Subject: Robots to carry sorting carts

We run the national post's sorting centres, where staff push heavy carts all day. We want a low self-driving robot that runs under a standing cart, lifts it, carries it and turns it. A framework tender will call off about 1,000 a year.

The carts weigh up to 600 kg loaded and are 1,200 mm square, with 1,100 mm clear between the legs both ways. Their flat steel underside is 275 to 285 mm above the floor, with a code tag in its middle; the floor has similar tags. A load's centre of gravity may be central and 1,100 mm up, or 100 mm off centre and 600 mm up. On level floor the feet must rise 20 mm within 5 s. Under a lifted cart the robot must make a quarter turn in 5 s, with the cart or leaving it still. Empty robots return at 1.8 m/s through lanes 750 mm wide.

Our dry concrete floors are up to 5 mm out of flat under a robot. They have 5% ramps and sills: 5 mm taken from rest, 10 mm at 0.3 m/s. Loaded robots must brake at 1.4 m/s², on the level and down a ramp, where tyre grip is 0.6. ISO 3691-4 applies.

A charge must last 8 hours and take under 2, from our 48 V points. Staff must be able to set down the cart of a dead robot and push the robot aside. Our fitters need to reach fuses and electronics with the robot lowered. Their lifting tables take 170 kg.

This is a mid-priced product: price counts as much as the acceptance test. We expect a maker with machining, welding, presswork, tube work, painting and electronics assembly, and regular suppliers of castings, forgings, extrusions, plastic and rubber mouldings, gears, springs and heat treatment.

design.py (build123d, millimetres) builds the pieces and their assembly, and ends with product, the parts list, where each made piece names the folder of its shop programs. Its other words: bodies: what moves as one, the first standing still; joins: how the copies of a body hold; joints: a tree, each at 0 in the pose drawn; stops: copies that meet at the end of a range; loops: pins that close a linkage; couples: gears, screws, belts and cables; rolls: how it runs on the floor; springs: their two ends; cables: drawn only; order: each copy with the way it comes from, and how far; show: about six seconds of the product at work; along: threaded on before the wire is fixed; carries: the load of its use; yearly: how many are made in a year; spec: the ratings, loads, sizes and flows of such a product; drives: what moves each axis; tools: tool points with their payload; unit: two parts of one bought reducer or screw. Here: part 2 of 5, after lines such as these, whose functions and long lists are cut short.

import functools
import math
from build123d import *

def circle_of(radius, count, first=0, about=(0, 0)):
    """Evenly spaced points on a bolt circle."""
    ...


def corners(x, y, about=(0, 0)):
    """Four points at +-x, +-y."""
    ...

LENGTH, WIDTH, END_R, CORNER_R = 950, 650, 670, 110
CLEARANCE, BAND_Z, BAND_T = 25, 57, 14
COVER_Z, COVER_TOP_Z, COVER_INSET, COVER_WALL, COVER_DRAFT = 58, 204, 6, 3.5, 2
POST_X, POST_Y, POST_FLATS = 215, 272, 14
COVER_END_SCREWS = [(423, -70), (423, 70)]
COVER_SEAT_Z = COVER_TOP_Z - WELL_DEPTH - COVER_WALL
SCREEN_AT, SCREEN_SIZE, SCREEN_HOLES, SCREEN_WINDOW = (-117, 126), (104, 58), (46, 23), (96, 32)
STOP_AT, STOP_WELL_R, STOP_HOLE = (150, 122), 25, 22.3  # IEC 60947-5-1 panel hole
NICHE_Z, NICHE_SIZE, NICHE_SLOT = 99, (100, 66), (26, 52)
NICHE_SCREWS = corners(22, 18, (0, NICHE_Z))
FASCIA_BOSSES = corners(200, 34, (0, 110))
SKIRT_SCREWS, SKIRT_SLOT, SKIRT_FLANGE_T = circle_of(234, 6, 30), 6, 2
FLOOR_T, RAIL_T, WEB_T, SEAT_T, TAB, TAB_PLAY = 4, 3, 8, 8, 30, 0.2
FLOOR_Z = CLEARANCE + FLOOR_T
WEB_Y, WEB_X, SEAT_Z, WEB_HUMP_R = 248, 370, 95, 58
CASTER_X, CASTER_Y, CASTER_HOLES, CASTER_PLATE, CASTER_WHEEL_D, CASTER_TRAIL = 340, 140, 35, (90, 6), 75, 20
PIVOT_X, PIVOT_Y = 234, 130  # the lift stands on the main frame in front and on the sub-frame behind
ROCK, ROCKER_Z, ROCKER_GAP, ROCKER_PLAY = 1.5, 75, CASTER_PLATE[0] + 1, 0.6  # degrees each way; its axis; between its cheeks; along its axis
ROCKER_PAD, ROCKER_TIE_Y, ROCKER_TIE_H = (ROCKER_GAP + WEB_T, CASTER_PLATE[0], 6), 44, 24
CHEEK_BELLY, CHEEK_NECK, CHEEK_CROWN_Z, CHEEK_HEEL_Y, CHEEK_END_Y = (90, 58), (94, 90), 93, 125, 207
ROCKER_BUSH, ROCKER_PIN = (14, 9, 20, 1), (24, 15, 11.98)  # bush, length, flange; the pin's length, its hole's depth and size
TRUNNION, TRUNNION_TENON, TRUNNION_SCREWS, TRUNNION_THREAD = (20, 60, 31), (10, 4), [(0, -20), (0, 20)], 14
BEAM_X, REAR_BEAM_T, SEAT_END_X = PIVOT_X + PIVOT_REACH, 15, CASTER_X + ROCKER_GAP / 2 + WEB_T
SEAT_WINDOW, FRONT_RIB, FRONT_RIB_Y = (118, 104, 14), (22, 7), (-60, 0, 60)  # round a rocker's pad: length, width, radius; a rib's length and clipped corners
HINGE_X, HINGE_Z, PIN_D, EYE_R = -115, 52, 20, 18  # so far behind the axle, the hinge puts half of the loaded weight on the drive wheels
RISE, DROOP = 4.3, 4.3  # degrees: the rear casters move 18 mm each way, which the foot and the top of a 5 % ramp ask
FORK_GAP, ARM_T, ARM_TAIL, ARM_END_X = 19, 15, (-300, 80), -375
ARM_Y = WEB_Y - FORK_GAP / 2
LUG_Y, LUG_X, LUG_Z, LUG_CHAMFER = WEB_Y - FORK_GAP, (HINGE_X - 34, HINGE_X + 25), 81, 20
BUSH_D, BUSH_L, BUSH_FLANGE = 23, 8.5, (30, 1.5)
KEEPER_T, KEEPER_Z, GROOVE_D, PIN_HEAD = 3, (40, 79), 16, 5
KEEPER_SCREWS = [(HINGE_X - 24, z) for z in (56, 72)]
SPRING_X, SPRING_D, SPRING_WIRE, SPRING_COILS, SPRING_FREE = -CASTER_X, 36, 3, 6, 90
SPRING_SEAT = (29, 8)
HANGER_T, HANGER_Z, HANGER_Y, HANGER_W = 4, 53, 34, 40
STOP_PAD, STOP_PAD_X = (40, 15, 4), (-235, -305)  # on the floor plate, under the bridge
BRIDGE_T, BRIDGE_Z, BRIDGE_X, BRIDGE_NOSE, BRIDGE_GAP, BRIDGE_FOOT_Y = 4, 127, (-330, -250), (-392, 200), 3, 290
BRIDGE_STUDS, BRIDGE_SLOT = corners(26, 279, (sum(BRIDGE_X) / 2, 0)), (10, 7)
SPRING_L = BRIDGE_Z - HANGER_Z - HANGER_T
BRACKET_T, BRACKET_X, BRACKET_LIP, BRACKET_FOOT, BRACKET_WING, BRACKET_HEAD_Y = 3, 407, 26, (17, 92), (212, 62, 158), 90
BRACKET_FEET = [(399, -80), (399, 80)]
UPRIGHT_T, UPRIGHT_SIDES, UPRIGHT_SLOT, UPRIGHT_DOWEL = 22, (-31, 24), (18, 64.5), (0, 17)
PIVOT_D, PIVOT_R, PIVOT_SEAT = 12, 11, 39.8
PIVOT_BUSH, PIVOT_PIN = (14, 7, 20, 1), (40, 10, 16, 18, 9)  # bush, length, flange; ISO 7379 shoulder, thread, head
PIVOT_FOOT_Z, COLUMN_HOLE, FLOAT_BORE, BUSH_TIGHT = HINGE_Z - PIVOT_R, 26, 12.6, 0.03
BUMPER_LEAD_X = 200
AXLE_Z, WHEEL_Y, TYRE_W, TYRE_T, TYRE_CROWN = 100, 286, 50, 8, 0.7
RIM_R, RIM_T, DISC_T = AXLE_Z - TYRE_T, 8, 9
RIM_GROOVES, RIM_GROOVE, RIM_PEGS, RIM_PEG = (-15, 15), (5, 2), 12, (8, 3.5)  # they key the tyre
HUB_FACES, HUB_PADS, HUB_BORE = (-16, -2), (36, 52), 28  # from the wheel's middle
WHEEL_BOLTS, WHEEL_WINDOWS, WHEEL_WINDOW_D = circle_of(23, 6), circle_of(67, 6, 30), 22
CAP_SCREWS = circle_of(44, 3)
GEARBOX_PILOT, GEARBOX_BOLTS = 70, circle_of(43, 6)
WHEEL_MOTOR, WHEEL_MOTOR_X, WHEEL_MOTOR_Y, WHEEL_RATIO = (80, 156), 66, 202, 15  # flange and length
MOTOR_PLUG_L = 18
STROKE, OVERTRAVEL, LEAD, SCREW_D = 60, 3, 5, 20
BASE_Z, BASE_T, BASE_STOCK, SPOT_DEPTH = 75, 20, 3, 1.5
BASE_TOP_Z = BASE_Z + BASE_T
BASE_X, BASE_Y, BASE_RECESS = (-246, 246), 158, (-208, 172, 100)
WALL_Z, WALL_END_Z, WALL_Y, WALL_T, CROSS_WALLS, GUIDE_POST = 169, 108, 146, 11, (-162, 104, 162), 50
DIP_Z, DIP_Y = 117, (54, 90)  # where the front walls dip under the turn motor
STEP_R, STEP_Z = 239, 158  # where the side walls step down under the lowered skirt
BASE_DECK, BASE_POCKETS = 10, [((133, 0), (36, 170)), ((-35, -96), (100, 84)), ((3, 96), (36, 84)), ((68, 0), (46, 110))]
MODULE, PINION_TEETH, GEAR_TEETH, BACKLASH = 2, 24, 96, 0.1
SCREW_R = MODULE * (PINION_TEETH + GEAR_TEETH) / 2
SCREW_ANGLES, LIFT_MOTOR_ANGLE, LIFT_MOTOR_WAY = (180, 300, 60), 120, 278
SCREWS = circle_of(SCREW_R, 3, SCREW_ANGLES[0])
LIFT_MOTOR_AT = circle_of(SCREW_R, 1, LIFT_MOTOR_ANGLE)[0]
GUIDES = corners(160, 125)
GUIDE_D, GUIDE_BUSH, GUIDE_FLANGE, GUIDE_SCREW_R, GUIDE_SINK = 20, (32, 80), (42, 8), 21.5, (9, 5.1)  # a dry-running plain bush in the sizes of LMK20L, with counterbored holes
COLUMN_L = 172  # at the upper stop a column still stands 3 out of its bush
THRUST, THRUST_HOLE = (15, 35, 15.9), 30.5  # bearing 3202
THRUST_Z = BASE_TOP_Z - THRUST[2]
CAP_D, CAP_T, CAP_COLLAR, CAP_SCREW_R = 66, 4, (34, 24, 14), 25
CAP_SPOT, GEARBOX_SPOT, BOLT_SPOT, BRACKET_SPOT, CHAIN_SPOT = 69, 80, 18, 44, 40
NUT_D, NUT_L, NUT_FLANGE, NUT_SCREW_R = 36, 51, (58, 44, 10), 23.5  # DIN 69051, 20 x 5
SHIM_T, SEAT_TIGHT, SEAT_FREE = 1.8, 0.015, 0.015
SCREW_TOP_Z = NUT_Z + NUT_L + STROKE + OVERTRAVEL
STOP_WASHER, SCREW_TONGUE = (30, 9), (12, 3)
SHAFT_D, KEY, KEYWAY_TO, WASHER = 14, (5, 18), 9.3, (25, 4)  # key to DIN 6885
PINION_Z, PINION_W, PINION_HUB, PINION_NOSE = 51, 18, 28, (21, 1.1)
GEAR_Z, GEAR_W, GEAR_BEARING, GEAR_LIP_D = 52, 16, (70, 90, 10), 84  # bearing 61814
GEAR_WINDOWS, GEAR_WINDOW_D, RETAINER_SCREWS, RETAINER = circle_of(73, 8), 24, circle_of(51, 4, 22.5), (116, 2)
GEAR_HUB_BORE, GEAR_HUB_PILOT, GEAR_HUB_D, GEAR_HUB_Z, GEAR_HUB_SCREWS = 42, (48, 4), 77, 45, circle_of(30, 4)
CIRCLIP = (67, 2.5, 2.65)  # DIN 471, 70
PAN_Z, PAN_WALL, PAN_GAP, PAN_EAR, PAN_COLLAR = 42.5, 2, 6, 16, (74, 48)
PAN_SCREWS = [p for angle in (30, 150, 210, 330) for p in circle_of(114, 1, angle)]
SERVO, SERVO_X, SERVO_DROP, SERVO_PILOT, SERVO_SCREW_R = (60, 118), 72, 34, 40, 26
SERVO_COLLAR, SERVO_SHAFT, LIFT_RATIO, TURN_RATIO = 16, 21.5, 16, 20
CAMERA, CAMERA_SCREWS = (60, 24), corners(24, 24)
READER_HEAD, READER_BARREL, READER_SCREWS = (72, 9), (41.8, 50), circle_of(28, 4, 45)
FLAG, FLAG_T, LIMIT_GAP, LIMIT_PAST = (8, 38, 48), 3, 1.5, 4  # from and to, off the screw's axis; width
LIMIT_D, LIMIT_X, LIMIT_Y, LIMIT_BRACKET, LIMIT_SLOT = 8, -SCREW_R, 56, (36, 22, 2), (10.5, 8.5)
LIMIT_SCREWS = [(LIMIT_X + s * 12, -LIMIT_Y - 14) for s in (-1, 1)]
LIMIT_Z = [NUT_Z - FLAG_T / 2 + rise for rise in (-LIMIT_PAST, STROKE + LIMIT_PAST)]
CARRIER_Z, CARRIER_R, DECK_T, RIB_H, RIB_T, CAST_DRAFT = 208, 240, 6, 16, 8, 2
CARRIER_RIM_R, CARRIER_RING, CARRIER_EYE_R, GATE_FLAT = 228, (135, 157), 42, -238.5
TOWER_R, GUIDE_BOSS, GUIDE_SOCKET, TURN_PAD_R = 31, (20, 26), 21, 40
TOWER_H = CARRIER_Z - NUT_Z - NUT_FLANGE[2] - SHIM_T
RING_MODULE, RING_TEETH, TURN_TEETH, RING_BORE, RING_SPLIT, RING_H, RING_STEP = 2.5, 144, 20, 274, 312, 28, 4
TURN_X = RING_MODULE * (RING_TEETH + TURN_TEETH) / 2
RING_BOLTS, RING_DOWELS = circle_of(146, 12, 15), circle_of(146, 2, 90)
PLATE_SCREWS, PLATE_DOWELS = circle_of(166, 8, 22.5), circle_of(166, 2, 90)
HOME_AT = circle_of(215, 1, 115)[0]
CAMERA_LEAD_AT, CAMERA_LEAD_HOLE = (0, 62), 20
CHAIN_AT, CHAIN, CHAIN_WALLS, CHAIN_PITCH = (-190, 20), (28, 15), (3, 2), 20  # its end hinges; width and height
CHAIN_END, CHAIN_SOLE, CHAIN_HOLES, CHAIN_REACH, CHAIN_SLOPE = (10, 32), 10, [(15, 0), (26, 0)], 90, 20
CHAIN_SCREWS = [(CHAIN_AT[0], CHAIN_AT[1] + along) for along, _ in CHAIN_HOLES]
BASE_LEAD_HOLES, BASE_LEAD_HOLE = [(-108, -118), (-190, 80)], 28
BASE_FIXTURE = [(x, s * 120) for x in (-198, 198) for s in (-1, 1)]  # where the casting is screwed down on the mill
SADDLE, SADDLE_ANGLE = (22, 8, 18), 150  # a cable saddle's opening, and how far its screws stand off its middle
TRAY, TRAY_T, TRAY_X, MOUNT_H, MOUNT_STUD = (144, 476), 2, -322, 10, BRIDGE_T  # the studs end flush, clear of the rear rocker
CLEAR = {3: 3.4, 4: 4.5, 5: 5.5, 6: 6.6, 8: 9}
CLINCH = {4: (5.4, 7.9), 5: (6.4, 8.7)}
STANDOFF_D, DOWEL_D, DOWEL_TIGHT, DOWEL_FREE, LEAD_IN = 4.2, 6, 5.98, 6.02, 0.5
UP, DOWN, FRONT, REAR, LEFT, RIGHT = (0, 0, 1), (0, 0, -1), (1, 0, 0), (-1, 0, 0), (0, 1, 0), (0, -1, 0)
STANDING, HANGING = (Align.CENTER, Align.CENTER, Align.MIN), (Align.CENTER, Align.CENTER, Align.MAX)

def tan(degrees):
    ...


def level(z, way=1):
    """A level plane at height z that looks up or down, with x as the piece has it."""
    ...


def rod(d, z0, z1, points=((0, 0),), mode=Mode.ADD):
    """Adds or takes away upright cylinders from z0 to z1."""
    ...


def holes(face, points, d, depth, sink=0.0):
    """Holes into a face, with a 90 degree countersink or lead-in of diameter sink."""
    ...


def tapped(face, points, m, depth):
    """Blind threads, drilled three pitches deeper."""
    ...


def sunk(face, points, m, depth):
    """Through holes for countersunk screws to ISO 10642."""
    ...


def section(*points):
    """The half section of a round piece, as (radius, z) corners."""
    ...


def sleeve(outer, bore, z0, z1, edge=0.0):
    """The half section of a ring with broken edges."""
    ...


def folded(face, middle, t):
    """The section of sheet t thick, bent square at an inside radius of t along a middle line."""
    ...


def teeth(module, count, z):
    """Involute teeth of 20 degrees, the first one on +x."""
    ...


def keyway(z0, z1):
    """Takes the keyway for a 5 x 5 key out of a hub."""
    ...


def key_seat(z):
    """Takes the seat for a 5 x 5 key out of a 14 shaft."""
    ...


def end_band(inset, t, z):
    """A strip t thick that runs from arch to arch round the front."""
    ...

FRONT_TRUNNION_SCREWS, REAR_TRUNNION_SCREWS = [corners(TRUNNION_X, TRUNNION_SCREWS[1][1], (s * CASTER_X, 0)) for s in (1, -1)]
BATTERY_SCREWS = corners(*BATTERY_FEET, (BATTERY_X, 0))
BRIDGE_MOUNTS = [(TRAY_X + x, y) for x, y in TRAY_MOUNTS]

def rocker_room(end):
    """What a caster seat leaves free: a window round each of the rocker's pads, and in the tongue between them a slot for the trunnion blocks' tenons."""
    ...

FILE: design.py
@functools.cache
def make_front_seat():
    """It lies on the front beam and the side webs, half a wall in, which leaves room for the welds."""
    with BuildPart() as seat:
        with BuildSketch(level(SEAT_Z)) as outline:
            with Locations((SEAT_END_X, 0)):
                Rectangle(SEAT_END_X - BEAM_X - WEB_T / 2, 2 * WEB_Y + WEB_T, align=(Align.MAX, Align.CENTER))
            chamfer([v for v in outline.vertices() if v.X > WEB_X and abs(v.Y) > WEB_Y], SEAT_END_X - WEB_X)  # the lamps pass here
        extrude(amount=SEAT_T)
        extrude(rocker_room(1), amount=SEAT_T, mode=Mode.SUBTRACT)
        sunk(level(SEAT_Z + SEAT_T), FRONT_TRUNNION_SCREWS, 8, SEAT_T)
        holes(level(SEAT_Z + SEAT_T), BATTERY_SCREWS, 6, SEAT_T)
    return seat.part


@functools.cache
def make_front_rib():
    """Ties the root of the front seat's tongue to beam and floor plate; its clipped corners clear their seams."""
    (length, clip), back = FRONT_RIB, BEAM_X + WEB_T
    with BuildPart() as rib:
        with BuildSketch() as outline:
            with Locations((back, FLOOR_Z)):
                Rectangle(length, SEAT_Z - FLOOR_Z, align=Align.MIN)
            chamfer(outline.vertices().group_by(Axis.X)[0], clip)
        extrude(amount=WEB_T)
    return rib.part


@functools.cache
def make_bumper_rail():
    with BuildPart() as rail:
        extrude(end_band(BAND_T, RAIL_T, CLEARANCE), amount=BAND_Z - CLEARANCE, dir=UP)
        holes(Plane.XZ.offset(2 * BAND_T - WIDTH / 2), [(BUMPER_LEAD_X, (CLEARANCE + BAND_Z) / 2)], 8, 2 * BAND_T)
    return rail.part


@functools.cache
def make_upright():
    """A fork over a pivot lug, with the lift base on its top; the pin comes in from +y."""
    far, near = UPRIGHT_SIDES
    with BuildPart() as upright:
        with Locations((0, (far + near) / 2, PIVOT_FOOT_Z)):
            Box(UPRIGHT_T, near - far, BASE_Z - PIVOT_FOOT_Z, align=STANDING)
        with Locations((0, 0, UPRIGHT_SLOT[1])):
            Box(UPRIGHT_T, UPRIGHT_SLOT[0], UPRIGHT_SLOT[1], align=HANGING, mode=Mode.SUBTRACT)
        side = Plane(origin=(0, near, HINGE_Z), x_dir=FRONT, z_dir=LEFT)
        holes(side, [(0, 0)], PIVOT_D, PIVOT_SEAT, PIVOT_D + 1)
        holes(side, [(0, 0)], PIVOT_PIN[1], near - far)
        holes(level(BASE_Z), [(0, 0)], 8, BASE_Z - UPRIGHT_SLOT[1])
        holes(level(BASE_Z), [UPRIGHT_DOWEL], DOWEL_TIGHT, 10, DOWEL_D + 1)
    return upright.part


@functools.cache
def make_pivot_pin():
    """A shoulder screw, about the face that it is tightened against."""
    shoulder, m, thread, head, high = PIVOT_PIN
    with BuildPart() as pin:
        revolve(sleeve(m, 0, -thread, 1, 1), Axis.Z)
        rod(PIVOT_D - 0.03, 0, shoulder)
        revolve(sleeve(head, 0, shoulder, shoulder + high, LEAD_IN), Axis.Z)
        with BuildSketch(level(shoulder + high)):
            RegularPolygon(3, 6, major_radius=False)
        extrude(amount=-5, mode=Mode.SUBTRACT)
    return pin.part


def flanged_bush(bore, size=PIVOT_BUSH):
    d, length, flange, t = size
    r, end = (d + BUSH_TIGHT) / 2, t - length
    with BuildPart() as bush:
        revolve(section((bore / 2, end), (r - 0.3, end), (r, end + 0.3), (r, 0), (flange / 2, 0), (flange / 2, t), (bore / 2, t)), Axis.Z)
    return bush.part


@functools.cache
def make_pivot_bush():
    return flanged_bush(PIVOT_D + 0.06)


@functools.cache
def make_float_bush():
    """Its wide bore gives a rear pin the 0.25 mm that it travels when the sub-frame swings."""
    return flanged_bush(FLOAT_BORE)


@functools.cache
def make_cover_post():
    height = COVER_SEAT_Z - FLOOR_Z
    with BuildPart() as post:
        with BuildSketch():
            RegularPolygon(POST_FLATS / 2, 6, major_radius=False)
        extrude(amount=height)
        revolve(sleeve(POST_FLATS + 3, 0, 0, height, 2), Axis.Z, mode=Mode.INTERSECT)
        for end in (level(0, -1), level(height)):
            tapped(end, [(0, 0)], 5, 14)
    return post.part


@functools.cache
def make_bridge():
    """A hat that stands on the floor plate, clear of the side webs; its slots take up the frame's tolerance."""
    y, z, low = WEB_Y + WEB_T + BRIDGE_GAP + BRIDGE_T / 2, BRIDGE_Z + BRIDGE_T / 2, FLOOR_Z + BRIDGE_T / 2
    with BuildPart() as bridge:
        extrude(folded(Plane.YZ.offset(BRIDGE_X[0]), [(-BRIDGE_FOOT_Y, low), (-y, low), (-y, z), (y, z), (y, low), (BRIDGE_FOOT_Y, low)], BRIDGE_T), amount=BRIDGE_X[1] - BRIDGE_X[0], dir=FRONT)
        with Locations((BRIDGE_X[0], 0, BRIDGE_Z)):
            Box(BRIDGE_X[0] - BRIDGE_NOSE[0], 2 * BRIDGE_NOSE[1], BRIDGE_T, align=(Align.MAX, Align.CENTER, Align.MIN))
        with BuildSketch(level(FLOOR_Z)):
            with Locations((TRAY_X, -100), (TRAY_X, 100)):
                RectangleRounded(60, 110, 15)
            with Locations(*BRIDGE_STUDS):
                SlotOverall(*BRIDGE_SLOT, rotation=90)
        extrude(amount=BRIDGE_Z, mode=Mode.SUBTRACT)
        sunk(level(BRIDGE_Z + BRIDGE_T), [(SPRING_X, 0)], 5, BRIDGE_T)
        holes(level(BRIDGE_Z + BRIDGE_T), BRIDGE_MOUNTS, 4, BRIDGE_T)
    return bridge.part


def bracket_web():
    """The outline of an end bracket's web, as (y, z), with all that is cut in it."""
    wing, low, high = BRACKET_WING
    half = [(BRACKET_FOOT[1], 0), (BRACKET_FOOT[1], low), (wing, low), (wing, high), (BRACKET_HEAD_Y, high), (BRACKET_HEAD_Y, COVER_TOP_Z)]
    with BuildSketch() as web:
        Polygon(*half, *[(-y, z) for y, z in half[::-1]], align=None)
        fillet([v for v in web.vertices() if 0 < v.Y < COVER_TOP_Z], 4)
        with Locations(SCREEN_AT):
            RectangleRounded(SCREEN_WINDOW[0], SCREEN_WINDOW[1] + 8, 6, mode=Mode.SUBTRACT)
        with Locations(STOP_AT):
            Circle(20, mode=Mode.SUBTRACT)
        with Locations((0, NICHE_Z)):
            RectangleRounded(*NICHE_SLOT, 6, mode=Mode.SUBTRACT)
        with Locations(*NICHE_SCREWS, *FASCIA_BOSSES):
            Circle(CLEAR[4] / 2, mode=Mode.SUBTRACT)
    return web.sketch


@functools.cache
def make_end_bracket():
    x, toe, low, high = BRACKET_X + BRACKET_T / 2, BRACKET_X - BRACKET_FOOT[0], FLOOR_Z + BRACKET_T / 2, COVER_SEAT_Z - BRACKET_T / 2
    with BuildPart() as bracket:
        extrude(folded(Plane.XZ, [(toe, low), (x, low), (x, high), (BRACKET_X + BRACKET_LIP, high)], BRACKET_T), amount=WIDTH / 2, both=True)
        extrude(Plane.YZ.offset(toe) * bracket_web(), amount=BRACKET_FOOT[0] + BRACKET_LIP, dir=FRONT, mode=Mode.INTERSECT)
        holes(level(FLOOR_Z + BRACKET_T), BRACKET_FEET, CLEAR[5], BRACKET_T)
        holes(level(COVER_SEAT_Z), COVER_END_SCREWS, CLINCH[5][0], BRACKET_T)
    return bracket.part


@functools.cache
def make_arm():
    """Its belly lands flat on the lower stop pad and its back on the upper one."""
    def facet(x, z, swing):
        return x, HINGE_Z + (z - HINGE_Z + (x - HINGE_X) * math.sin(math.radians(swing))) / math.cos(math.radians(swing))

    half = STOP_PAD[0] / 2 + 3
    belly = [facet(STOP_PAD_X[0] + s * half, FLOOR_Z + STOP_PAD[2], -DROOP) for s in (-1, 1)]
    back = [facet(x, BRIDGE_Z - STOP_PAD[2], RISE) for x in (STOP_PAD_X[1] + half, ARM_END_X)]
    with BuildPart() as arm:
        with BuildSketch():
            Polygon((HINGE_X, HINGE_Z - EYE_R + 3), (HINGE_X + 4, HINGE_Z + EYE_R - 3), (10 - BEAM_X, SEAT_Z + SEAT_T + 2), *back, (ARM_END_X, ARM_TAIL[1]), ARM_TAIL, *belly, align=None)
            with Locations((HINGE_X, HINGE_Z)):
                Circle(EYE_R)
        extrude(amount=ARM_T)
        for face in (level(ARM_T), level(0, -1)):
            holes(face, [(HINGE_X, HINGE_Z)], BUSH_D, ARM_T, BUSH_D + 1)
    return arm.part


@functools.cache
def make_rear_seat():
    with BuildPart() as seat:
        with BuildSketch(level(SEAT_Z)):
            with Locations((-BEAM_X, 0)):
                Rectangle(SEAT_END_X - BEAM_X, 2 * ARM_Y - ARM_T, align=(Align.MAX, Align.CENTER))
            with Locations((SPRING_X, 0)):
                Circle(SPRING_D / 2 + 5, mode=Mode.SUBTRACT)
        extrude(amount=SEAT_T)
        extrude(rocker_room(-1), amount=SEAT_T, mode=Mode.SUBTRACT)
        sunk(level(SEAT_Z + SEAT_T), REAR_TRUNNION_SCREWS, 8, SEAT_T)
    return seat.part


@functools.cache
def make_spring_hanger():
    y, z = HANGER_Y - HANGER_T / 2, HANGER_T / 2
    with BuildPart() as hanger:
        extrude(folded(Plane.YZ, [(-y, SEAT_Z - HANGER_Z), (-y, z), (y, z), (y, SEAT_Z - HANGER_Z)], HANGER_T), amount=HANGER_W / 2, both=True)
        sunk(level(0, -1), [(0, 0)], 5, HANGER_T)
    return hanger.part


@functools.cache
def make_spring_seat():
    with BuildPart() as seat:
        revolve(sleeve(SPRING_SEAT[0], 0, 0, SPRING_SEAT[1], 1), Axis.Z)
        holes(level(SPRING_SEAT[1]), [(0, 0)], 5, SPRING_SEAT[1])
    return seat.part


@functools.cache
def make_spring():
    with BuildPart() as spring:
        revolve(sleeve(SPRING_D, SPRING_D - 2 * SPRING_WIRE, 0, SPRING_L), Axis.Z)
    return spring.part


PIN_L = PIN_HEAD + KEEPER_T + 2 * WEB_T + FORK_GAP
PIN_R, PIN_GROOVE = PIN_D / 2 - 0.015, (PIN_HEAD - 0.1, PIN_HEAD + KEEPER_T + 0.05)


@functools.cache
def make_hinge_pin():
    with BuildPart() as pin:
        revolve(sleeve(2 * PIN_R, 0, 0, PIN_L, 1), Axis.Z)
        revolve(sleeve(2 * PIN_D, GROOVE_D, *PIN_GROOVE), Axis.Z, mode=Mode.SUBTRACT)
    return pin.part


@functools.cache
def make_keeper():
    start, end = LUG_X[0] + 2, HINGE_X - GROOVE_D / 2 - 0.3
    with BuildPart() as keeper:
        with BuildSketch():
            with Locations((start, KEEPER_Z[0])):
                RectangleRounded(end - start, KEEPER_Z[1] - KEEPER_Z[0], 3, align=Align.MIN)
        extrude(amount=KEEPER_T)
        holes(level(KEEPER_T), KEEPER_SCREWS, CLEAR[5], KEEPER_T)
    return keeper.part


@functools.cache
def make_hinge_bush():
    with BuildPart() as bush:
        revolve(sleeve(BUSH_FLANGE[0], PIN_D + 0.04, 0, BUSH_FLANGE[1]), Axis.Z)
        revolve(sleeve(BUSH_D + 0.02, PIN_D + 0.04, BUSH_FLANGE[1] - BUSH_L, 0), Axis.Z)
    return bush.part


@functools.cache
def make_stop_pad():
    with BuildPart() as pad:
        with BuildSketch():
            RectangleRounded(*STOP_PAD[:2], 3)
        extrude(amount=STOP_PAD[2])
    return pad.part


# ================================================================ Caster rockers

@functools.cache
def make_rocker_cheek():
    """It dips under the seat's tongue and rises to a pad at each caster; its ends land flat under the seat, as the stops."""
    def facet(y):
        return y, ROCKER_Z + (SEAT_Z - ROCKER_Z) / math.cos(math.radians(ROCK)) - y * tan(ROCK)

    inner, outer = [CASTER_Y + s * ROCKER_PAD[1] / 2 for s in (-1, 1)]
    step = facet(outer + 1)
    half = [CHEEK_BELLY, (CHEEK_HEEL_Y, ROCKER_Z), (CHEEK_END_Y, ROCKER_Z), facet(CHEEK_END_Y), step, (outer, SEAT_Z), (inner, SEAT_Z), CHEEK_NECK]
    with BuildPart() as cheek:
        with BuildSketch() as outline:
            Polygon(*half, (0, CHEEK_CROWN_Z), *[(-y, z) for y, z in half[::-1]], align=None)
            fillet([outline.vertices().sort_by_distance((s * y, z, 0))[0] for y, z in (step, CHEEK_NECK) for s in (-1, 1)], 3)
        extrude(amount=WEB_T)
        for face in (level(WEB_T), level(0, -1)):
            holes(face, [(0, ROCKER_Z)], ROCKER_BUSH[0], WEB_T, ROCKER_BUSH[0] + 1)
    return cheek.part


@functools.cache
def make_rocker_pad():
    """A caster's seat. It lies on both cheeks, half a wall in, which leaves room for the welds."""
    with BuildPart() as pad:
        Box(*ROCKER_PAD, align=STANDING)
        holes(level(ROCKER_PAD[2]), corners(CASTER_HOLES, CASTER_HOLES), 6, ROCKER_PAD[2])
    return pad.part


@functools.cache
def make_rocker_tie():
    """Joins the cheeks beside the bushes, so that both take the thrust at a sill."""
    with BuildPart() as tie:
        with Locations((0, ROCKER_Z)):
            Box(ROCKER_GAP, ROCKER_TIE_H, WEB_T, align=STANDING)
    return tie.part


@functools.cache
def make_trunnion_block():
    """It bears on the seat's tongue from below, with its tenon in the slot; its pin stands out toward +x."""
    (thick, _, _), (_, depth, seat) = TRUNNION, ROCKER_PIN
    face = Plane.YZ.offset(thick / 2)
    with BuildPart() as block:
        with Locations((0, 0, SEAT_Z)):
            Box(*TRUNNION, align=HANGING)
            Box(thick, *TRUNNION_TENON, align=STANDING)
        tapped(level(SEAT_Z), TRUNNION_SCREWS, 8, TRUNNION_THREAD)
        holes(face, [(0, ROCKER_Z)], seat, depth, PIVOT_D + 1)
        holes(face, [(0, ROCKER_Z)], DOWEL_D, thick)  # lets the air out, and a drift in
    return block.part


@functools.cache
def make_rocker_bush():
    return flanged_bush(PIVOT_D + 0.06, ROCKER_BUSH)


# ================================================================ Casters and wheel drives

@functools.cache
def make_caster_plate():
    side, t = CASTER_PLATE
    with BuildPart() as plate:
        with BuildSketch(level(SEAT_Z - t)):
            RectangleRounded(side, side, 10)
        extrude(amount=t)
        rod(16, SEAT_Z - 12, SEAT_Z - t)
        rod(40, SEAT_Z - 15, SEAT_Z - 12)
        holes(level(SEAT_Z), corners(CASTER_HOLES, CASTER_HOLES), CLEAR[6], t)
    return plate.part


@functools.cache
def make_caster_fork():
    axle, neck = (-CASTER_TRAIL, CASTER_WHEEL_D / 2), CASTER_WHEEL_D + 2
    with BuildPart() as fork:
        rod(76, neck, SEAT_Z - CASTER_PLATE[1] - 0.1)
        with BuildSketch(Plane.XZ):
            Polygon((axle[0] - 14, axle[1]), (axle[0] + 11, axle[1] - 8), (30, neck), (-32, neck), align=None)
            with Locations(axle):
                Circle(15)
        extrude(amount=7, both=True)
        holes(Plane.XZ.offset(7), [axle], 12.1, 14)
        rod(16.1, SEAT_Z - 12, SEAT_Z, mode=Mode.SUBTRACT)
        rod(40.2, SEAT_Z - 15.1, SEAT_Z - 11.9, mode=Mode.SUBTRACT)
    return fork.part


@functools.cache
def make_caster_wheel():
    with BuildPart() as wheel:
        for z0, z1 in ((7.2, 28), (-28, -7.2)):
            revolve(sleeve(CASTER_WHEEL_D, 0, z0, z1, 2), Axis.Z)
        rod(12, -30, 30)
    return wheel.part


def wheel_casting(stock=0.0):
    """About the wheel's middle, +z outward; stock is what the lathe takes off."""
    half, r, lean = TYRE_W / 2 + stock, RIM_R - RIM_T, tan(CAST_DRAFT)
    mid = sum(HUB_FACES) / 2
    low, high, outer = mid - DISC_T / 2, mid + DISC_T / 2, RIM_R + stock
    inner_face, outer_face = HUB_FACES[0] - stock, HUB_FACES[1] + stock
    tread = [(outer, -half), (outer + (half - mid) * lean, mid), (outer, half)] if stock else [(outer, -half), (outer, half)]
    with BuildPart() as casting:
        with BuildSketch(Plane.XZ) as cut:
            Polygon((0, inner_face), (HUB_PADS[0] - stock, inner_face), (HUB_PADS[0] + 2.5, low), (r, low), (r + (half + low) * lean, -half), *tread,
                    (r + (half - high) * lean, half), (r, high), (HUB_PADS[1] + 2.5, high), (HUB_PADS[1] - stock, outer_face), (0, outer_face), align=None)
            fillet([v for v in cut.vertices() if abs(v.X - r) < 0.01], 4)
        revolve(axis=Axis.Z)
    return casting.part


RIM_PEG_FACES = [Plane(origin=(x, y, 0), z_dir=(x, y, 0)) for x, y in circle_of(RIM_R, RIM_PEGS, 15)]


@functools.cache
def rim_keys():
    """Two grooves and a row of blind holes in the rim, which the tyre fills."""
    (width, deep), (d, depth) = RIM_GROOVE, RIM_PEG
    with BuildPart() as keys:
        revolve(sleeve(2 * RIM_R + 2, 2 * RIM_R, -TYRE_W / 2, TYRE_W / 2), Axis.Z)
        for z in RIM_GROOVES:
            revolve(sleeve(2 * RIM_R + 1, 2 * (RIM_R - deep), z - width / 2, z + width / 2), Axis.Z)
        with Locations(*RIM_PEG_FACES):
            Cylinder(d / 2, depth, align=HANGING)
        with Locations(*[face.offset(-depth) for face in RIM_PEG_FACES]):
            Cone(0.2, d / 2, (d / 2 - 0.2) / tan(59), align=HANGING)
    return keys.part


@functools.cache
def make_wheel_core():
    with BuildPart() as core:
        add(wheel_casting())
        add(rim_keys(), mode=Mode.SUBTRACT)
        face, through = level(HUB_FACES[1]), TYRE_W
        holes(level(HUB_FACES[0], -1), [(0, 0)], HUB_BORE + 0.02, through, HUB_BORE + 1)
        holes(face, WHEEL_BOLTS, CLEAR[8], through)
        holes(face, WHEEL_WINDOWS, WHEEL_WINDOW_D, through)
        holes(face, CAP_SCREWS, 4, through)
    return core.part


@functools.cache
def make_tyre():
    half, edge = TYRE_W / 2, AXLE_Z - TYRE_CROWN
    with BuildPart() as tyre:
        revolve(section((RIM_R, -half), (edge - 2, -half), (edge, 2 - half), (AXLE_Z, 0), (edge, half - 2), (edge - 2, half), (RIM_R, half)), Axis.Z)
        add(rim_keys())
    return tyre.part


WHEEL_OUT = WHEEL_Y + HUB_FACES[0] - WEB_Y
WHEEL_IN = WHEEL_MOTOR_Y - WEB_Y

@functools.cache
def make_wheel_gearbox():
    """About its mounting face, +z along the output; the motor sits on its +x side."""
    inlet = Plane(origin=(0, 0, WHEEL_IN), x_dir=UP, z_dir=FRONT)
    with BuildPart() as case:
        revolve(section((0, -86), (39, -86), (42, -83), (42, -10), (50, -10), (50, 0), (GEARBOX_PILOT / 2, 0), (GEARBOX_PILOT / 2, WEB_T + 1), (GEARBOX_PILOT / 2 - 1, WEB_T + 2), (0, WEB_T + 2)), Axis.Z)
        with BuildSketch(inlet):
            Circle(34)
        extrude(amount=WHEEL_MOTOR_X - 10)
        with BuildSketch(inlet.offset(WHEEL_MOTOR_X - 10)):
            RectangleRounded(WHEEL_MOTOR[0], WHEEL_MOTOR[0], 6)
        extrude(amount=10)
        rod(45.1, -70, WEB_T + 2, mode=Mode.SUBTRACT)
        rod(58.2, -20.1, -11.9, mode=Mode.SUBTRACT)
        holes(inlet.offset(WHEEL_MOTOR_X), [(0, 0)], 19.1, WHEEL_MOTOR_X)
        holes(level(0), GEARBOX_BOLTS, 6, 9.5)
    return case.part


@functools.cache
def make_wheel_output():
    with BuildPart() as output:
        rod(45, -69.9, WHEEL_OUT)
        rod(58, -20, -12)
        revolve(sleeve(62, 0, WEB_T + 2.2, WHEEL_OUT, LEAD_IN), Axis.Z)
        revolve(sleeve(HUB_BORE - 0.02, 0, WHEEL_OUT - 1, WHEEL_OUT + 8, LEAD_IN), Axis.Z)
        holes(level(WHEEL_OUT), WHEEL_BOLTS, 8, 13)
    return output.part


# A servo motor hangs from its flange at z = 0, shaft up, with its plugs on +x. It is stator, rotor, brake and encoder.

def motor_parts(size):
    """Where stator, brake and encoder end."""
    return -round(0.58 * size[1]), -round(0.82 * size[1]), -size[1]


def motor_plugs(size):
    """The middles of the power and the encoder plug, which can be turned to face either end."""
    flange, length = size
    return [(flange / 2 + 7, -0.15 * flange, 37 - length), (flange / 2 + 7, 0.15 * flange, 12 - length)]


def motor_housing(flange, z0, z1):
    with BuildSketch(level(z0)) as outline:
        Rectangle(flange, flange)
        chamfer(outline.vertices(), 0.22 * flange)
    extrude(outline.sketch, amount=z1 - z0, dir=UP)


def motor_plug(size, k):
    x, y, z = motor_plugs(size)[k]
    with Locations((x - 0.5, y, z)):
        Box(15, 14, MOTOR_PLUG_L)


def stator(size, shaft):
    flange, end = size[0], motor_parts(size)[0]
    with BuildPart() as housing:
        motor_housing(flange, end, -8)
        with BuildSketch(level(-8)):
            RectangleRounded(flange, flange, 6)
        extrude(amount=8)
        with Locations(*[(x, y, -8) for x, y in corners(0.41 * flange, 0.41 * flange)]):
            Cylinder(0.06 * flange, 5, align=HANGING)
        rod(shaft + 0.1, end, 0, mode=Mode.SUBTRACT)
        rod(flange / 2 + 1, end + 9.9, -13.9, mode=Mode.SUBTRACT)
    return housing.part


def rotor(size, shaft, reach):
    ends = motor_parts(size)
    with BuildPart() as spindle:
        rod(shaft, ends[0], reach)
        rod(size[0] / 2, ends[0] + 10, -14)
        rod(8, ends[2] + 8, ends[0])
        rod(size[0] * 0.6, ends[0] - 12, ends[0] - 8)  # brake disc
        rod(size[0] * 0.5, ends[2] + 8, ends[2] + 9)  # code disc
    return spindle.part


def brake(size):
    ends = motor_parts(size)
    with BuildPart() as housing:
        motor_housing(size[0] - 1, ends[1], ends[0])
        motor_plug(size, 0)
        rod(9, ends[1], ends[0], mode=Mode.SUBTRACT)
        rod(size[0] * 0.6 + 1, ends[0] - 12.3, ends[0] - 7.7, mode=Mode.SUBTRACT)
    return housing.part


def encoder(size):
    ends = motor_parts(size)
    with BuildPart() as cap:
        motor_housing(size[0], ends[2], ends[1])
        chamfer(cap.faces().sort_by(Axis.Z)[0].edges(), 2)
        motor_plug(size, 1)
        rod(size[0] * 0.5 + 4, ends[2] + 5, ends[1], mode=Mode.SUBTRACT)
    return cap.part


@functools.cache
def make_wheel_stator():
    return stator(WHEEL_MOTOR, 19)


@functools.cache
def make_wheel_rotor():
    return rotor(WHEEL_MOTOR, 19, WHEEL_MOTOR_X - 23)


@functools.cache
def make_wheel_brake():
    return brake(WHEEL_MOTOR)


@functools.cache
def make_wheel_encoder():
    return encoder(WHEEL_MOTOR)


@functools.cache
def make_servo_stator():
    return stator(SERVO, SHAFT_D)


@functools.cache
def make_servo_rotor():
    return rotor(SERVO, SHAFT_D, SERVO_X - 18.5)


@functools.cache
def make_servo_brake():
    return brake(SERVO)


@functools.cache
def make_servo_encoder():
    return encoder(SERVO)


SERVO_SCREWS = circle_of(SERVO_SCREW_R, 4, 45)


@functools.cache
def make_servo_gearbox():
    """About its mounting face, +z along the output; the motor sits on its +x side."""
    inlet = Plane(origin=(0, 0, -SERVO_DROP), x_dir=LEFT, z_dir=FRONT)
    with BuildPart() as case:
        with BuildSketch():
            RectangleRounded(62, 62, 12)
        extrude(amount=-(SERVO_DROP + 31))
        revolve(sleeve(SERVO_PILOT - 0.02, 0, -1, 3, LEAD_IN), Axis.Z)
        with BuildSketch(inlet):
            Circle(29)
        extrude(amount=SERVO_X - 8)
        with BuildSketch(inlet.offset(SERVO_X - 8)):
            RectangleRounded(SERVO[0], SERVO[0], 6)
        extrude(amount=8)
        rod(18.1, -14, 3, mode=Mode.SUBTRACT)
        rod(36.2, -56.1, -13.9, mode=Mode.SUBTRACT)
        holes(inlet.offset(SERVO_X), [(0, 0)], SHAFT_D + 0.1, SERVO_X)
        holes(level(0), SERVO_SCREWS, 5, 12)
    return case.part


SERVO_KEY_Z = SERVO_COLLAR + 11


@functools.cache
def make_servo_output():
    end = SERVO_COLLAR + SERVO_SHAFT
    with BuildPart() as output:
        rod(36, -56, -14)
        rod(18, -14, SERVO_COLLAR)
        revolve(sleeve(SHAFT_D - 0.02, 0, SERVO_COLLAR - 1, end, LEAD_IN), Axis.Z)
        key_seat(SERVO_KEY_Z)
        holes(level(end), [(0, 0)], 5, 14)
    return output.part


# ================================================================ Lift

def turned_points(points, degrees, about=(0, 0)):
    c, s = math.cos(math.radians(degrees)), math.sin(math.radians(degrees))
    return [(about[0] + c * x - s * y, about[1] + s * x + c * y) for x, y in points]


CAP_HOLES = circle_of(CAP_SCREW_R, 3, 60)
NUT_HOLES = circle_of(NUT_SCREW_R, 4, 45)
GUIDE_HOLES = circle_of(GUIDE_SCREW_R, 4, 45)
BASE_CAP_SCREWS = [p for a, at in zip(SCREW_ANGLES, SCREWS) for p in turned_points(CAP_HOLES, a, at)]
BASE_GUIDE_SCREWS = [p for at in GUIDES for p in turned_points(GUIDE_HOLES, 0, at)]
BASE_MOTOR_SCREWS = turned_points(SERVO_SCREWS, LIFT_MOTOR_WAY, LIFT_MOTOR_AT)
BASE_BOLTS = corners(PIVOT_X, PIVOT_Y)
BASE_DOWELS = [(PIVOT_X, s * (PIVOT_Y - UPRIGHT_DOWEL[1])) for s in (1, -1)]  # in front only: the rear uprights find their own place
BASE_SPOTS = {"bearing caps": (SCREWS, CAP_SPOT), "gearbox": ([LIFT_MOTOR_AT], GEARBOX_SPOT), "base bolts": (BASE_BOLTS, BOLT_SPOT),
              "sensor bracket": ([(LIMIT_X, -LIMIT_Y - LIMIT_BRACKET[1] / 2)], BRACKET_SPOT), "drag chain": ([(CHAIN_AT[0], CHAIN_AT[1] + sum(CHAIN_END) / 2)], CHAIN_SPOT)}
TOWER_SCREWS = [p for at in SCREWS for p in turned_points(NUT_HOLES, 0, at)]
TURN_SCREWS = turned_points(SERVO_SCREWS, 0, (TURN_X, 0))
SADDLE_SCREWS = turned_points([(sum(CARRIER_RING) / 2, s * SADDLE[2]) for s in (-1, 1)], SADDLE_ANGLE)
COLUMN_TOP = GUIDE_SOCKET - GUIDE_BOSS[1]
BALL_SCREW_KEY_Z = PINION_Z + 12


def cast_pocket(field, z0, z1):
    """A pocket in a casting, open upward, with draft and a filleted floor."""
    with BuildPart() as pocket:
        extrude(Pos(0, 0, z0) * field, amount=z1 - z0, dir=UP)
        draft(pocket.faces().sort_by(Axis.Z)[1:-1], level(z0), -1.5)
        fillet(pocket.faces().sort_by(Axis.Z)[0].edges(), 3)
    return pocket.part


@functools.cache
def base_casting():
    """A tub: two deep side walls carry the screws' load to the pivots, and three cross walls tie them and the guide posts together."""
    (rear, front), low, high, floor = BASE_X, BASE_Z - BASE_STOCK, WALL_Z + BASE_STOCK, BASE_TOP_Z + SPOT_DEPTH
    with BuildSketch(level(low)) as outline:
        with Locations((rear, 0)):
            Rectangle(front - rear, 2 * BASE_Y, align=(Align.MIN, Align.CENTER))
        with Locations((BASE_RECESS[0] - 50, 0), (BASE_RECESS[1] + 50, 0)):
            Rectangle(100, 2 * BASE_RECESS[2], mode=Mode.SUBTRACT)
        fillet(outline.vertices(), 8)
    with BuildSketch() as wells:
        Rectangle(LENGTH, 2 * WALL_Y)
        with Locations(*[(x, 0) for x in CROSS_WALLS]):
            Rectangle(WALL_T, WIDTH, mode=Mode.SUBTRACT)
        with Locations(*GUIDES):
            Rectangle(GUIDE_POST, GUIDE_POST, mode=Mode.SUBTRACT)
        fillet(wells.vertices(), 6)
    with BuildSketch() as fields:
        for middle, size in BASE_POCKETS:
            with Locations(middle):
                RectangleRounded(*size, 10)
    with BuildPart() as casting:
        extrude(outline.sketch, amount=high - low, dir=UP)
        draft(casting.faces().sort_by(Axis.Z)[1:-1], level(low), 1)
        add([cast_pocket(well, floor, high) for well in wells.faces()], mode=Mode.SUBTRACT)
        add([cast_pocket(field, BASE_Z + BASE_DECK, floor) for field in fields.faces()], mode=Mode.SUBTRACT)
        with BuildSketch(Plane.XZ):  # the side walls run down to the feet
            for x, end in ((-GUIDES[0][0] - GUIDE_POST / 2, rear), (GUIDES[0][0] + GUIDE_POST / 2, front)):
                Polygon((x, high), (end, WALL_END_Z), (end, high), align=None)
        extrude(amount=WIDTH, both=True, mode=Mode.SUBTRACT)
        revolve(section((STEP_R, STEP_Z), (WIDTH, STEP_Z), (WIDTH, high), (STEP_R - (high - STEP_Z) * tan(2 * CAST_DRAFT), high)), Axis.Z, mode=Mode.SUBTRACT)
        with BuildSketch(Plane.YZ) as dip:
            Polygon((-DIP_Y[0], DIP_Z), (DIP_Y[0], DIP_Z), (DIP_Y[1], high), (-DIP_Y[1], high), align=None)
            fillet(dip.vertices().group_by(Axis.Y)[0], 20)
        extrude(amount=front, mode=Mode.SUBTRACT)
    return casting.part


@functools.cache
def make_lift_base():
    with BuildPart() as base:
        add(base_casting())
        split(bisect_by=level(BASE_Z), keep=Keep.TOP)
        split(bisect_by=level(WALL_Z), keep=Keep.BOTTOM)
        posts, top, under, cast = level(WALL_Z), level(BASE_TOP_Z), level(BASE_Z, -1), level(BASE_TOP_Z + SPOT_DEPTH)
        for points, d in BASE_SPOTS.values():
            holes(posts, points, d, WALL_Z - BASE_TOP_Z)
        holes(top, SCREWS, THRUST_HOLE, BASE_T)
        holes(top, SCREWS, THRUST[1] - SEAT_TIGHT, THRUST[2], THRUST[1] + 1)
        holes(posts, GUIDES, GUIDE_BUSH[0] + 0.02, WALL_Z - BASE_Z, GUIDE_BUSH[0] + 1)
        holes(top, [LIFT_MOTOR_AT], SERVO_PILOT + 0.02, BASE_T, SERVO_PILOT + 1)
        holes(under, [(0, 0)], GEAR_HUB_PILOT[0] + 0.02, BASE_T + SPOT_DEPTH, GEAR_HUB_PILOT[0] + 1)
        tapped(posts, BASE_GUIDE_SCREWS, 5, 14)
        tapped(top, BASE_CAP_SCREWS + LIMIT_SCREWS, 5, 12)
        tapped(under, PAN_SCREWS, 4, 10)
        holes(top, BASE_MOTOR_SCREWS + GEAR_HUB_SCREWS, CLEAR[5], BASE_T)
        holes(cast, GEAR_HUB_SCREWS, 9.5, 6 + SPOT_DEPTH)
        holes(top, CHAIN_SCREWS, CLEAR[4], BASE_T)
        holes(top, BASE_BOLTS, CLEAR[8], BASE_T)
        holes(cast, BASE_FIXTURE, CLEAR[6], BASE_T + SPOT_DEPTH)
        holes(under, BASE_DOWELS, DOWEL_FREE, 12, DOWEL_D + 1)
        holes(level(BASE_TOP_Z + 10), BASE_LEAD_HOLES, BASE_LEAD_HOLE, BASE_T + 10)
    return base.part


@functools.cache
def make_bearing_cap():
    """Holds a screw's bearing down; its collar is the lift's lower stop."""
    outer, bore, height = CAP_COLLAR
    with BuildPart() as cap:
        revolve(section((THRUST_HOLE / 2, 0), (CAP_D / 2, 0), (CAP_D / 2, CAP_T), (outer / 2, CAP_T), (outer / 2, height), (bore / 2, height), (bore / 2, 1), (THRUST_HOLE / 2, 1)), Axis.Z)
        sunk(level(CAP_T), CAP_HOLES, 5, CAP_T)
    return cap.part


def race(size, inner):
    """The inner or the outer ring of a bearing, with half of the balls' room."""
    bore, outer, width = size
    part = 0.32 * (outer - bore)
    with BuildPart() as ring:
        revolve(sleeve(bore + part, bore, 0, width) if inner else sleeve(outer, bore + part + 0.1, 0, width), Axis.Z)
        revolve(sleeve(bore + part + (2 if inner else 2.1), bore + 1, width / 4 - (0 if inner else 0.05), 3 * width / 4 + (0 if inner else 0.05)), Axis.Z, mode=Mode.ADD if inner else Mode.SUBTRACT)
        for z in () if inner else (0, width - 0.3):  # the seals lie back from the faces
            rod(outer - part / 1.4, z, z + 0.3, mode=Mode.SUBTRACT)
    return ring.part


@functools.cache
def make_screw_bearing_inner():
    return race(THRUST, True)


@functools.cache
def make_screw_bearing_outer():
    return race(THRUST, False)


@functools.cache
def make_gear_bearing_inner():
    return race(GEAR_BEARING, True)


@functools.cache
def make_gear_bearing_outer():
    return race(GEAR_BEARING, False)


@functools.cache
def make_ball_screw():
    """Rolled 20 x 5, bought with its ends machined: a sliding fit for the bearing, and a tongue that turns the stop washer."""
    across, high = SCREW_TONGUE
    with BuildPart() as screw:
        with BuildSketch(level(SCREW_TOP_Z)):
            Circle(SCREW_D / 2)
            Rectangle(across, SCREW_D, mode=Mode.INTERSECT)
        extrude(amount=high)
        rod(SCREW_D, BASE_TOP_Z, SCREW_TOP_Z)
        revolve(sleeve(THRUST[0] - SEAT_FREE, 0, THRUST_Z + 0.5, BASE_TOP_Z + 1, LEAD_IN), Axis.Z)
        revolve(sleeve(SHAFT_D - 0.02, 0, PINION_Z + 0.5, BASE_TOP_Z, LEAD_IN), Axis.Z)
        key_seat(BALL_SCREW_KEY_Z)
        holes(level(SCREW_TOP_Z + high), [(0, 0)], 8, 18)
        holes(level(PINION_Z + 0.5, -1), [(0, 0)], 5, 14)
    return screw.part


@functools.cache
def make_stop_washer():
    """The lift's upper stop. Its slot sits on the screw's tongue, so that a nut which runs into it puts no torque on its screw."""
    (d, t), (across, deep) = STOP_WASHER, SCREW_TONGUE
    with BuildPart() as washer:
        revolve(sleeve(d, 0, 0, t, LEAD_IN), Axis.Z)
        Box(across + 0.1, d, deep, align=STANDING, mode=Mode.SUBTRACT)
        sunk(level(t), [(0, 0)], 8, t)
    return washer.part


@functools.cache
def make_nut_shim():
    """Times a screw. Each screw is gauged with its nut before fitting; one tooth of its pinion is 0.21 mm, and a shim from 1.7 to 1.9, in steps of 0.02, takes up the rest."""
    with BuildPart() as shim:
        revolve(sleeve(2 * TOWER_R - 1, NUT_D + 0.4, 0, SHIM_T), Axis.Z)
        holes(level(SHIM_T), NUT_HOLES, CLEAR[6], SHIM_T)
    return shim.part


@functools.cache
def make_ball_nut():
    across, flats, thick = NUT_FLANGE
    with BuildPart() as nut:
        with BuildSketch():
            Circle(across / 2)
            Rectangle(across, flats, mode=Mode.INTERSECT)
        extrude(amount=thick)
        revolve(sleeve(NUT_D - 0.02, 0, 1, NUT_L, LEAD_IN), Axis.Z)
        holes(level(NUT_L), [(0, 0)], SCREW_D + 0.05, NUT_L)
        holes(level(thick), NUT_HOLES + circle_of(NUT_SCREW_R, 2), CLEAR[6], thick)
    return nut.part


@functools.cache
def make_lift_flag():
    """Goes under a nut's flange, and shows its edge to the limit switches clear of the carrier's tower."""
    start, end, width = FLAG
    with BuildPart() as flag:
        with BuildSketch():
            with Locations((0, -start)):
                RectangleRounded(width, end - start, 2, align=(Align.CENTER, Align.MAX))
            Circle(CAP_COLLAR[0] / 2 + 0.5, mode=Mode.SUBTRACT)
        extrude(amount=-FLAG_T)
        holes(level(0), NUT_HOLES[2:], CLEAR[6], FLAG_T)
    return flag.part


PINION_L = THRUST_Z - PINION_Z
TURN_PINION_L = SERVO_SHAFT + 0.5


@functools.cache
def make_lift_pinion():
    with BuildPart() as pinion:
        extrude(teeth(MODULE, PINION_TEETH, 0), amount=PINION_W, dir=UP)
        rod(PINION_HUB, PINION_W, PINION_L - PINION_NOSE[1])
        rod(PINION_NOSE[0], PINION_W, PINION_L)
        holes(level(PINION_L), [(0, 0)], SHAFT_D, PINION_L, SHAFT_D + 1)
        keyway(0, PINION_L)
    return pinion.part


@functools.cache
def make_turn_pinion():
    with BuildPart() as pinion:
        extrude(teeth(RING_MODULE, TURN_TEETH, RING_STEP), amount=TURN_PINION_L - RING_STEP, dir=UP)
        rod(PINION_HUB - 4, 0, RING_STEP)
        holes(level(0, -1), [(0, 0)], SHAFT_D, TURN_PINION_L, SHAFT_D + 1)
        keyway(0, TURN_PINION_L)
    return pinion.part


@functools.cache
def make_key():
    with BuildPart() as key:
        with BuildSketch(Plane.YZ.offset(SHAFT_D / 2 - 3)):
            SlotOverall(KEY[1], KEY[0], rotation=90)
        extrude(amount=KEY[0])
    return key.part


@functools.cache
def make_shaft_washer():
    with BuildPart() as washer:
        revolve(sleeve(WASHER[0], 0, 0, WASHER[1], 0.3), Axis.Z)
        sunk(level(WASHER[1]), [(0, 0)], 5, WASHER[1])
    return washer.part


@functools.cache
def make_central_gear():
    with BuildPart() as gear:
        extrude(teeth(MODULE, GEAR_TEETH, 0), amount=GEAR_W, dir=UP)
        under = level(0, -1)
        holes(under, [(0, 0)], GEAR_LIP_D + 2, GEAR_W)
        holes(under, [(0, 0)], GEAR_BEARING[1] - SEAT_TIGHT, GEAR_BEARING[2], GEAR_BEARING[1] + 1)
        holes(under, GEAR_WINDOWS, GEAR_WINDOW_D, GEAR_W)
        holes(under, RETAINER_SCREWS, 5, GEAR_W)
    return gear.part


@functools.cache
def make_retainer():
    with BuildPart() as ring:
        revolve(sleeve(RETAINER[0], GEAR_LIP_D + 2, 0, RETAINER[1]), Axis.Z)
        holes(level(RETAINER[1]), RETAINER_SCREWS, CLEAR[5], RETAINER[1])
    return ring.part


@functools.cache
def make_gear_hub():
    """Hollow, for the code reader's barrel. The bearing's standing ring slides on, and a circlip holds it."""
    seat, shoulder, pilot = (GEAR_BEARING[0] - SEAT_FREE) / 2, GEAR_Z + GEAR_BEARING[2], GEAR_HUB_PILOT[0] / 2 - 0.01
    top = BASE_Z + GEAR_HUB_PILOT[1]
    with BuildPart() as hub:
        revolve(section((GEAR_HUB_BORE / 2, GEAR_HUB_Z), (seat - 1, GEAR_HUB_Z), (seat, GEAR_HUB_Z + 1), (seat, shoulder), (GEAR_HUB_D / 2 - 0.5, shoulder), (GEAR_HUB_D / 2 - 0.5, BASE_Z),
                        (pilot, BASE_Z), (pilot, top - LEAD_IN), (pilot - LEAD_IN, top), (GEAR_HUB_BORE / 2, top)), Axis.Z)
        revolve(sleeve(GEAR_HUB_D, CIRCLIP[0], GEAR_Z - CIRCLIP[2], GEAR_Z), Axis.Z, mode=Mode.SUBTRACT)
        tapped(level(BASE_Z), GEAR_HUB_SCREWS, 5, 13)
        tapped(level(GEAR_HUB_Z, -1), READER_SCREWS, 4, 9)
    return hub.part


def pan_body(wall):
    """The gear pan's outside, or with a wall the room inside it."""
    room = PAN_GAP + PAN_WALL - wall
    with BuildPart() as body:
        with BuildSketch(level(BASE_Z)) as outline:
            Circle(MODULE * (GEAR_TEETH + 2) / 2 + room)
            with Locations(*SCREWS, LIFT_MOTOR_AT):
                Circle(MODULE * (PINION_TEETH + 2) / 2 + room)
            fillet([v for v in outline.vertices() if math.hypot(v.X, v.Y) < SCREW_R], 6 + wall)
        extrude(amount=PAN_Z + wall - BASE_Z)
        draft(body.faces().sort_by(Axis.Z)[1:-1], level(BASE_Z), -1)
        fillet(body.faces().sort_by(Axis.Z)[0].edges(), PAN_WALL + 1 - wall)
    return body.part


def pan_collar(bore):
    """The collar that keeps the grease off the code reader, or the hole through it."""
    r, top = PAN_COLLAR[0] / 2, PAN_COLLAR[1]
    with BuildPart() as collar:
        revolve(section((0, PAN_Z), (r, PAN_Z), (r + 0.1, top), (0, top)) if bore else section((0, PAN_Z), (r + PAN_WALL + 0.1, PAN_Z), (r + PAN_WALL, top), (0, top)), Axis.Z)
    return collar.part


@functools.cache
def make_gear_guard():
    """A pan that shuts all five lift gears in against the base."""
    with BuildPart() as pan:
        add(pan_body(0))
        with BuildSketch(level(BASE_Z)):
            for x, y in PAN_SCREWS:
                with Locations(Pos(x, y) * Rot(0, 0, math.degrees(math.atan2(y, x))) * Pos(-PAN_EAR / 2, 0)):
                    SlotCenterToCenter(PAN_EAR, PAN_EAR)
        extrude(amount=-PAN_WALL)
        add(pan_body(PAN_WALL), mode=Mode.SUBTRACT)
        add(pan_collar(False))
        add(pan_collar(True), mode=Mode.SUBTRACT)
        holes(level(BASE_Z), PAN_SCREWS, CLEAR[4], PAN_WALL)
    return pan.part


@functools.cache
def make_circlip():
    with BuildPart() as clip:
        with BuildSketch():
            Circle(CIRCLIP[0] / 2 + 6)
            Circle(CIRCLIP[0] / 2, mode=Mode.SUBTRACT)
            Rectangle(CIRCLIP[0], 8, align=(Align.MIN, Align.CENTER), mode=Mode.SUBTRACT)
        extrude(amount=CIRCLIP[1])
    return clip.part


@functools.cache
def make_guide_bush():
    """It hangs in its post by the flange."""
    (d, length), (side, t) = GUIDE_BUSH, GUIDE_FLANGE
    with BuildPart() as bush:
        revolve(sleeve(d - 0.02, 0, t - length, t, LEAD_IN), Axis.Z)
        with BuildSketch():
            RectangleRounded(side, side, 5)
        extrude(amount=t)
        holes(level(t), [(0, 0)], GUIDE_D + 0.04, length)
        holes(level(t), GUIDE_HOLES, CLEAR[5], t)
        holes(level(t), GUIDE_HOLES, *GUIDE_SINK)
    return bush.part


@functools.cache
def make_guide_column():
    with BuildPart() as column:
        revolve(sleeve(GUIDE_D, 0, 0, COLUMN_L, 1), Axis.Z)
        tapped(level(COLUMN_L), [(0, 0)], 8, 20)
    return column.part


def carrier_pockets():
    """The fields between the carrier's ribs, seen from below."""
    with BuildSketch() as fields:
        Circle(CARRIER_RIM_R)
        with BuildSketch(mode=Mode.SUBTRACT):
            Circle(CARRIER_RING[1])
            Circle(CARRIER_RING[0], mode=Mode.SUBTRACT)
        Circle(CARRIER_EYE_R, mode=Mode.SUBTRACT)
        with Locations(*SCREWS):
            Circle(TOWER_R + 6, mode=Mode.SUBTRACT)
        with Locations(*GUIDES):
            Circle(GUIDE_BOSS[0] + 9, mode=Mode.SUBTRACT)
        with Locations((TURN_X, 0)):
            Rectangle(2 * TURN_PAD_R + 30, 2 * TURN_PAD_R, mode=Mode.SUBTRACT)
        with Locations((CHAIN_AT[0], 0)):  # the seat of the chain's head
            Rectangle(CHAIN[0] + 4, 2 * (CHAIN_AT[1] + CHAIN_END[1] + 4), mode=Mode.SUBTRACT)
        for angle in SCREW_ANGLES:
            with Locations(Rot(0, 0, angle)):
                Rectangle(CARRIER_R, RIB_T, align=(Align.MIN, Align.CENTER), mode=Mode.SUBTRACT)
        for x, y in GUIDES:
            with Locations(Pos(x, y) * Rot(0, 0, math.degrees(math.atan2(y, x)))):
                Rectangle(110, 3 * RIB_T, mode=Mode.SUBTRACT)
        fillet(fields.vertices(), 5)
    return fields.sketch


@functools.cache
def carrier_casting(stock=0.0):
    """About the top face; stock is what the mill takes off the top, the towers and the motor's pad."""
    lean, rib_z = tan(CAST_DRAFT), 1 - RIB_H
    with BuildPart() as casting:
        revolve(section((0, rib_z), (CARRIER_R + rib_z * lean, rib_z), (CARRIER_R + stock * lean, stock), (0, stock)), Axis.Z)
        for field in carrier_pockets().faces():
            with BuildPart(mode=Mode.SUBTRACT) as pocket:
                extrude(Pos(0, 0, rib_z) * field, amount=-rib_z - DECK_T, dir=UP)
                draft(pocket.faces().sort_by(Axis.Z)[1:-1], level(rib_z), CAST_DRAFT)
                fillet(pocket.faces().sort_by(Axis.Z)[-1].edges(), 3)
        for places, r, depth in ((SCREWS, TOWER_R, TOWER_H + stock), (GUIDES, GUIDE_BOSS[0], GUIDE_BOSS[1]), ([(TURN_X, 0)], TURN_PAD_R - 7, RIB_H + stock)):
            with Locations(*[(x, y, rib_z) for x, y in places]):
                Cone(r - stock * lean, r + (depth - stock + rib_z) * lean, depth + rib_z, align=HANGING)
        roots = [e for e in casting.edges().filter_by(GeomType.CIRCLE) if abs(e.arc_center.Z - rib_z) < 0.01 and e.is_closed
                 and any(math.dist(p, tuple(e.arc_center)[:2]) < 0.01 for p in SCREWS + GUIDES)]
        fillet(roots, 3)
    return casting.part


@functools.cache
def make_carrier():
    with BuildPart() as carrier:
        add(carrier_casting())
        split(bisect_by=Plane.YZ.offset(GATE_FLAT), keep=Keep.TOP)  # where the gate was
        top, towers, bosses = level(0), level(-TOWER_H, -1), level(-GUIDE_BOSS[1], -1)
        holes(towers, SCREWS, NUT_D + 0.02, TOWER_H, NUT_D + 1)
        tapped(towers, TOWER_SCREWS, 6, 15)
        holes(bosses, GUIDES, GUIDE_D + 0.02, GUIDE_SOCKET, GUIDE_D + 1)
        holes(top, GUIDES, CLEAR[8], RIB_H)
        holes(level(-RIB_H, -1), [(TURN_X, 0)], SERVO_PILOT + 0.02, RIB_H, SERVO_PILOT + 1)
        holes(top, TURN_SCREWS, CLEAR[5], RIB_H)
        holes(top, TURN_SCREWS, 9.5, 5.5)
        holes(top, RING_BOLTS, 6, RIB_H)
        holes(top, RING_DOWELS, DOWEL_TIGHT, 8, DOWEL_D + 1)
        holes(top, SKIRT_SCREWS + CAMERA_SCREWS + SADDLE_SCREWS, 4, RIB_H)
        holes(top, CHAIN_SCREWS, CLEAR[4], RIB_H)
        holes(top, [HOME_AT], 12, RIB_H)
        holes(top, [CAMERA_LEAD_AT], CAMERA_LEAD_HOLE, RIB_H)
    return carrier.part


@functools.cache
def make_ring_inner():
    with BuildPart() as ring:
        revolve(sleeve(RING_SPLIT, RING_BORE, 0, RING_H, LEAD_IN), Axis.Z)
        revolve(sleeve(RING_SPLIT + 6, RING_SPLIT - 2, 12, 18), Axis.Z)
        holes(level(RING_H), RING_BOLTS, CLEAR[6], RING_H)
        holes(level(RING_H), RING_BOLTS, 11, 6.5)
        holes(level(0, -1), RING_DOWELS, DOWEL_FREE, 10, DOWEL_D + 1)
    return ring.part


@functools.cache
def make_ring_outer():
    top = RING_STEP + RING_H
    with BuildPart() as ring:
        extrude(teeth(RING_MODULE, RING_TEETH, RING_STEP), amount=RING_H - 6, dir=UP)
        rod(RING_MODULE * (RING_TEETH - 3), RING_STEP, top)
        rod(RING_SPLIT + 0.1, 0, top, mode=Mode.SUBTRACT)
        rod(RING_SPLIT + 6.1, 11.95, 18.05, mode=Mode.SUBTRACT)
        holes(level(top), PLATE_SCREWS, 8, 18)
        holes(level(top), PLATE_DOWELS, DOWEL_TIGHT, 8, DOWEL_D + 1)
    return ring.part


@functools.cache
def make_sensor_bracket():
    """In its slots each limit switch is set to trip 1 mm past the stroke."""
    width, foot, t = LIMIT_BRACKET
    y, z = -LIMIT_Y - t / 2, BASE_TOP_Z + t / 2
    with BuildPart() as bracket:
        extrude(folded(Plane.YZ.offset(LIMIT_X), [(-LIMIT_Y - foot, z), (y, z), (y, LIMIT_Z[1] + 10)], t), amount=width / 2, both=True)
        holes(level(BASE_TOP_Z + t), LIMIT_SCREWS, CLEAR[5], t)
        with BuildSketch(Plane.XZ.offset(LIMIT_Y)):
            with Locations(*[(LIMIT_X, z) for z in LIMIT_Z]):
                SlotOverall(*LIMIT_SLOT, rotation=90)
        extrude(amount=t, mode=Mode.SUBTRACT)
    return bracket.part



CHAIN_Z = (BASE_TOP_Z + CHAIN_SOLE, CARRIER_Z + STROKE + 1 - RIB_H - CHAIN_SOLE)
CHAIN_RISE = (CHAIN_Z[1] - CHAIN_Z[0]) / 2
CHAIN_SINE, CHAIN_COSINE = math.sin(math.radians(CHAIN_SLOPE)), math.cos(math.radians(CHAIN_SLOPE))
CHAIN_R = (CHAIN_RISE * CHAIN_COSINE - CHAIN_REACH * CHAIN_SINE) / (1 - CHAIN_SINE)


def chain_arc(part, out=0):
    """A point of a run's bend, as (along, up) from its end hinge; part runs from 0 to 1."""
    return circle_of(CHAIN_R + out, 1, (CHAIN_SLOPE - 90) * (1 - part), (CHAIN_REACH - CHAIN_R, CHAIN_RISE))[0]
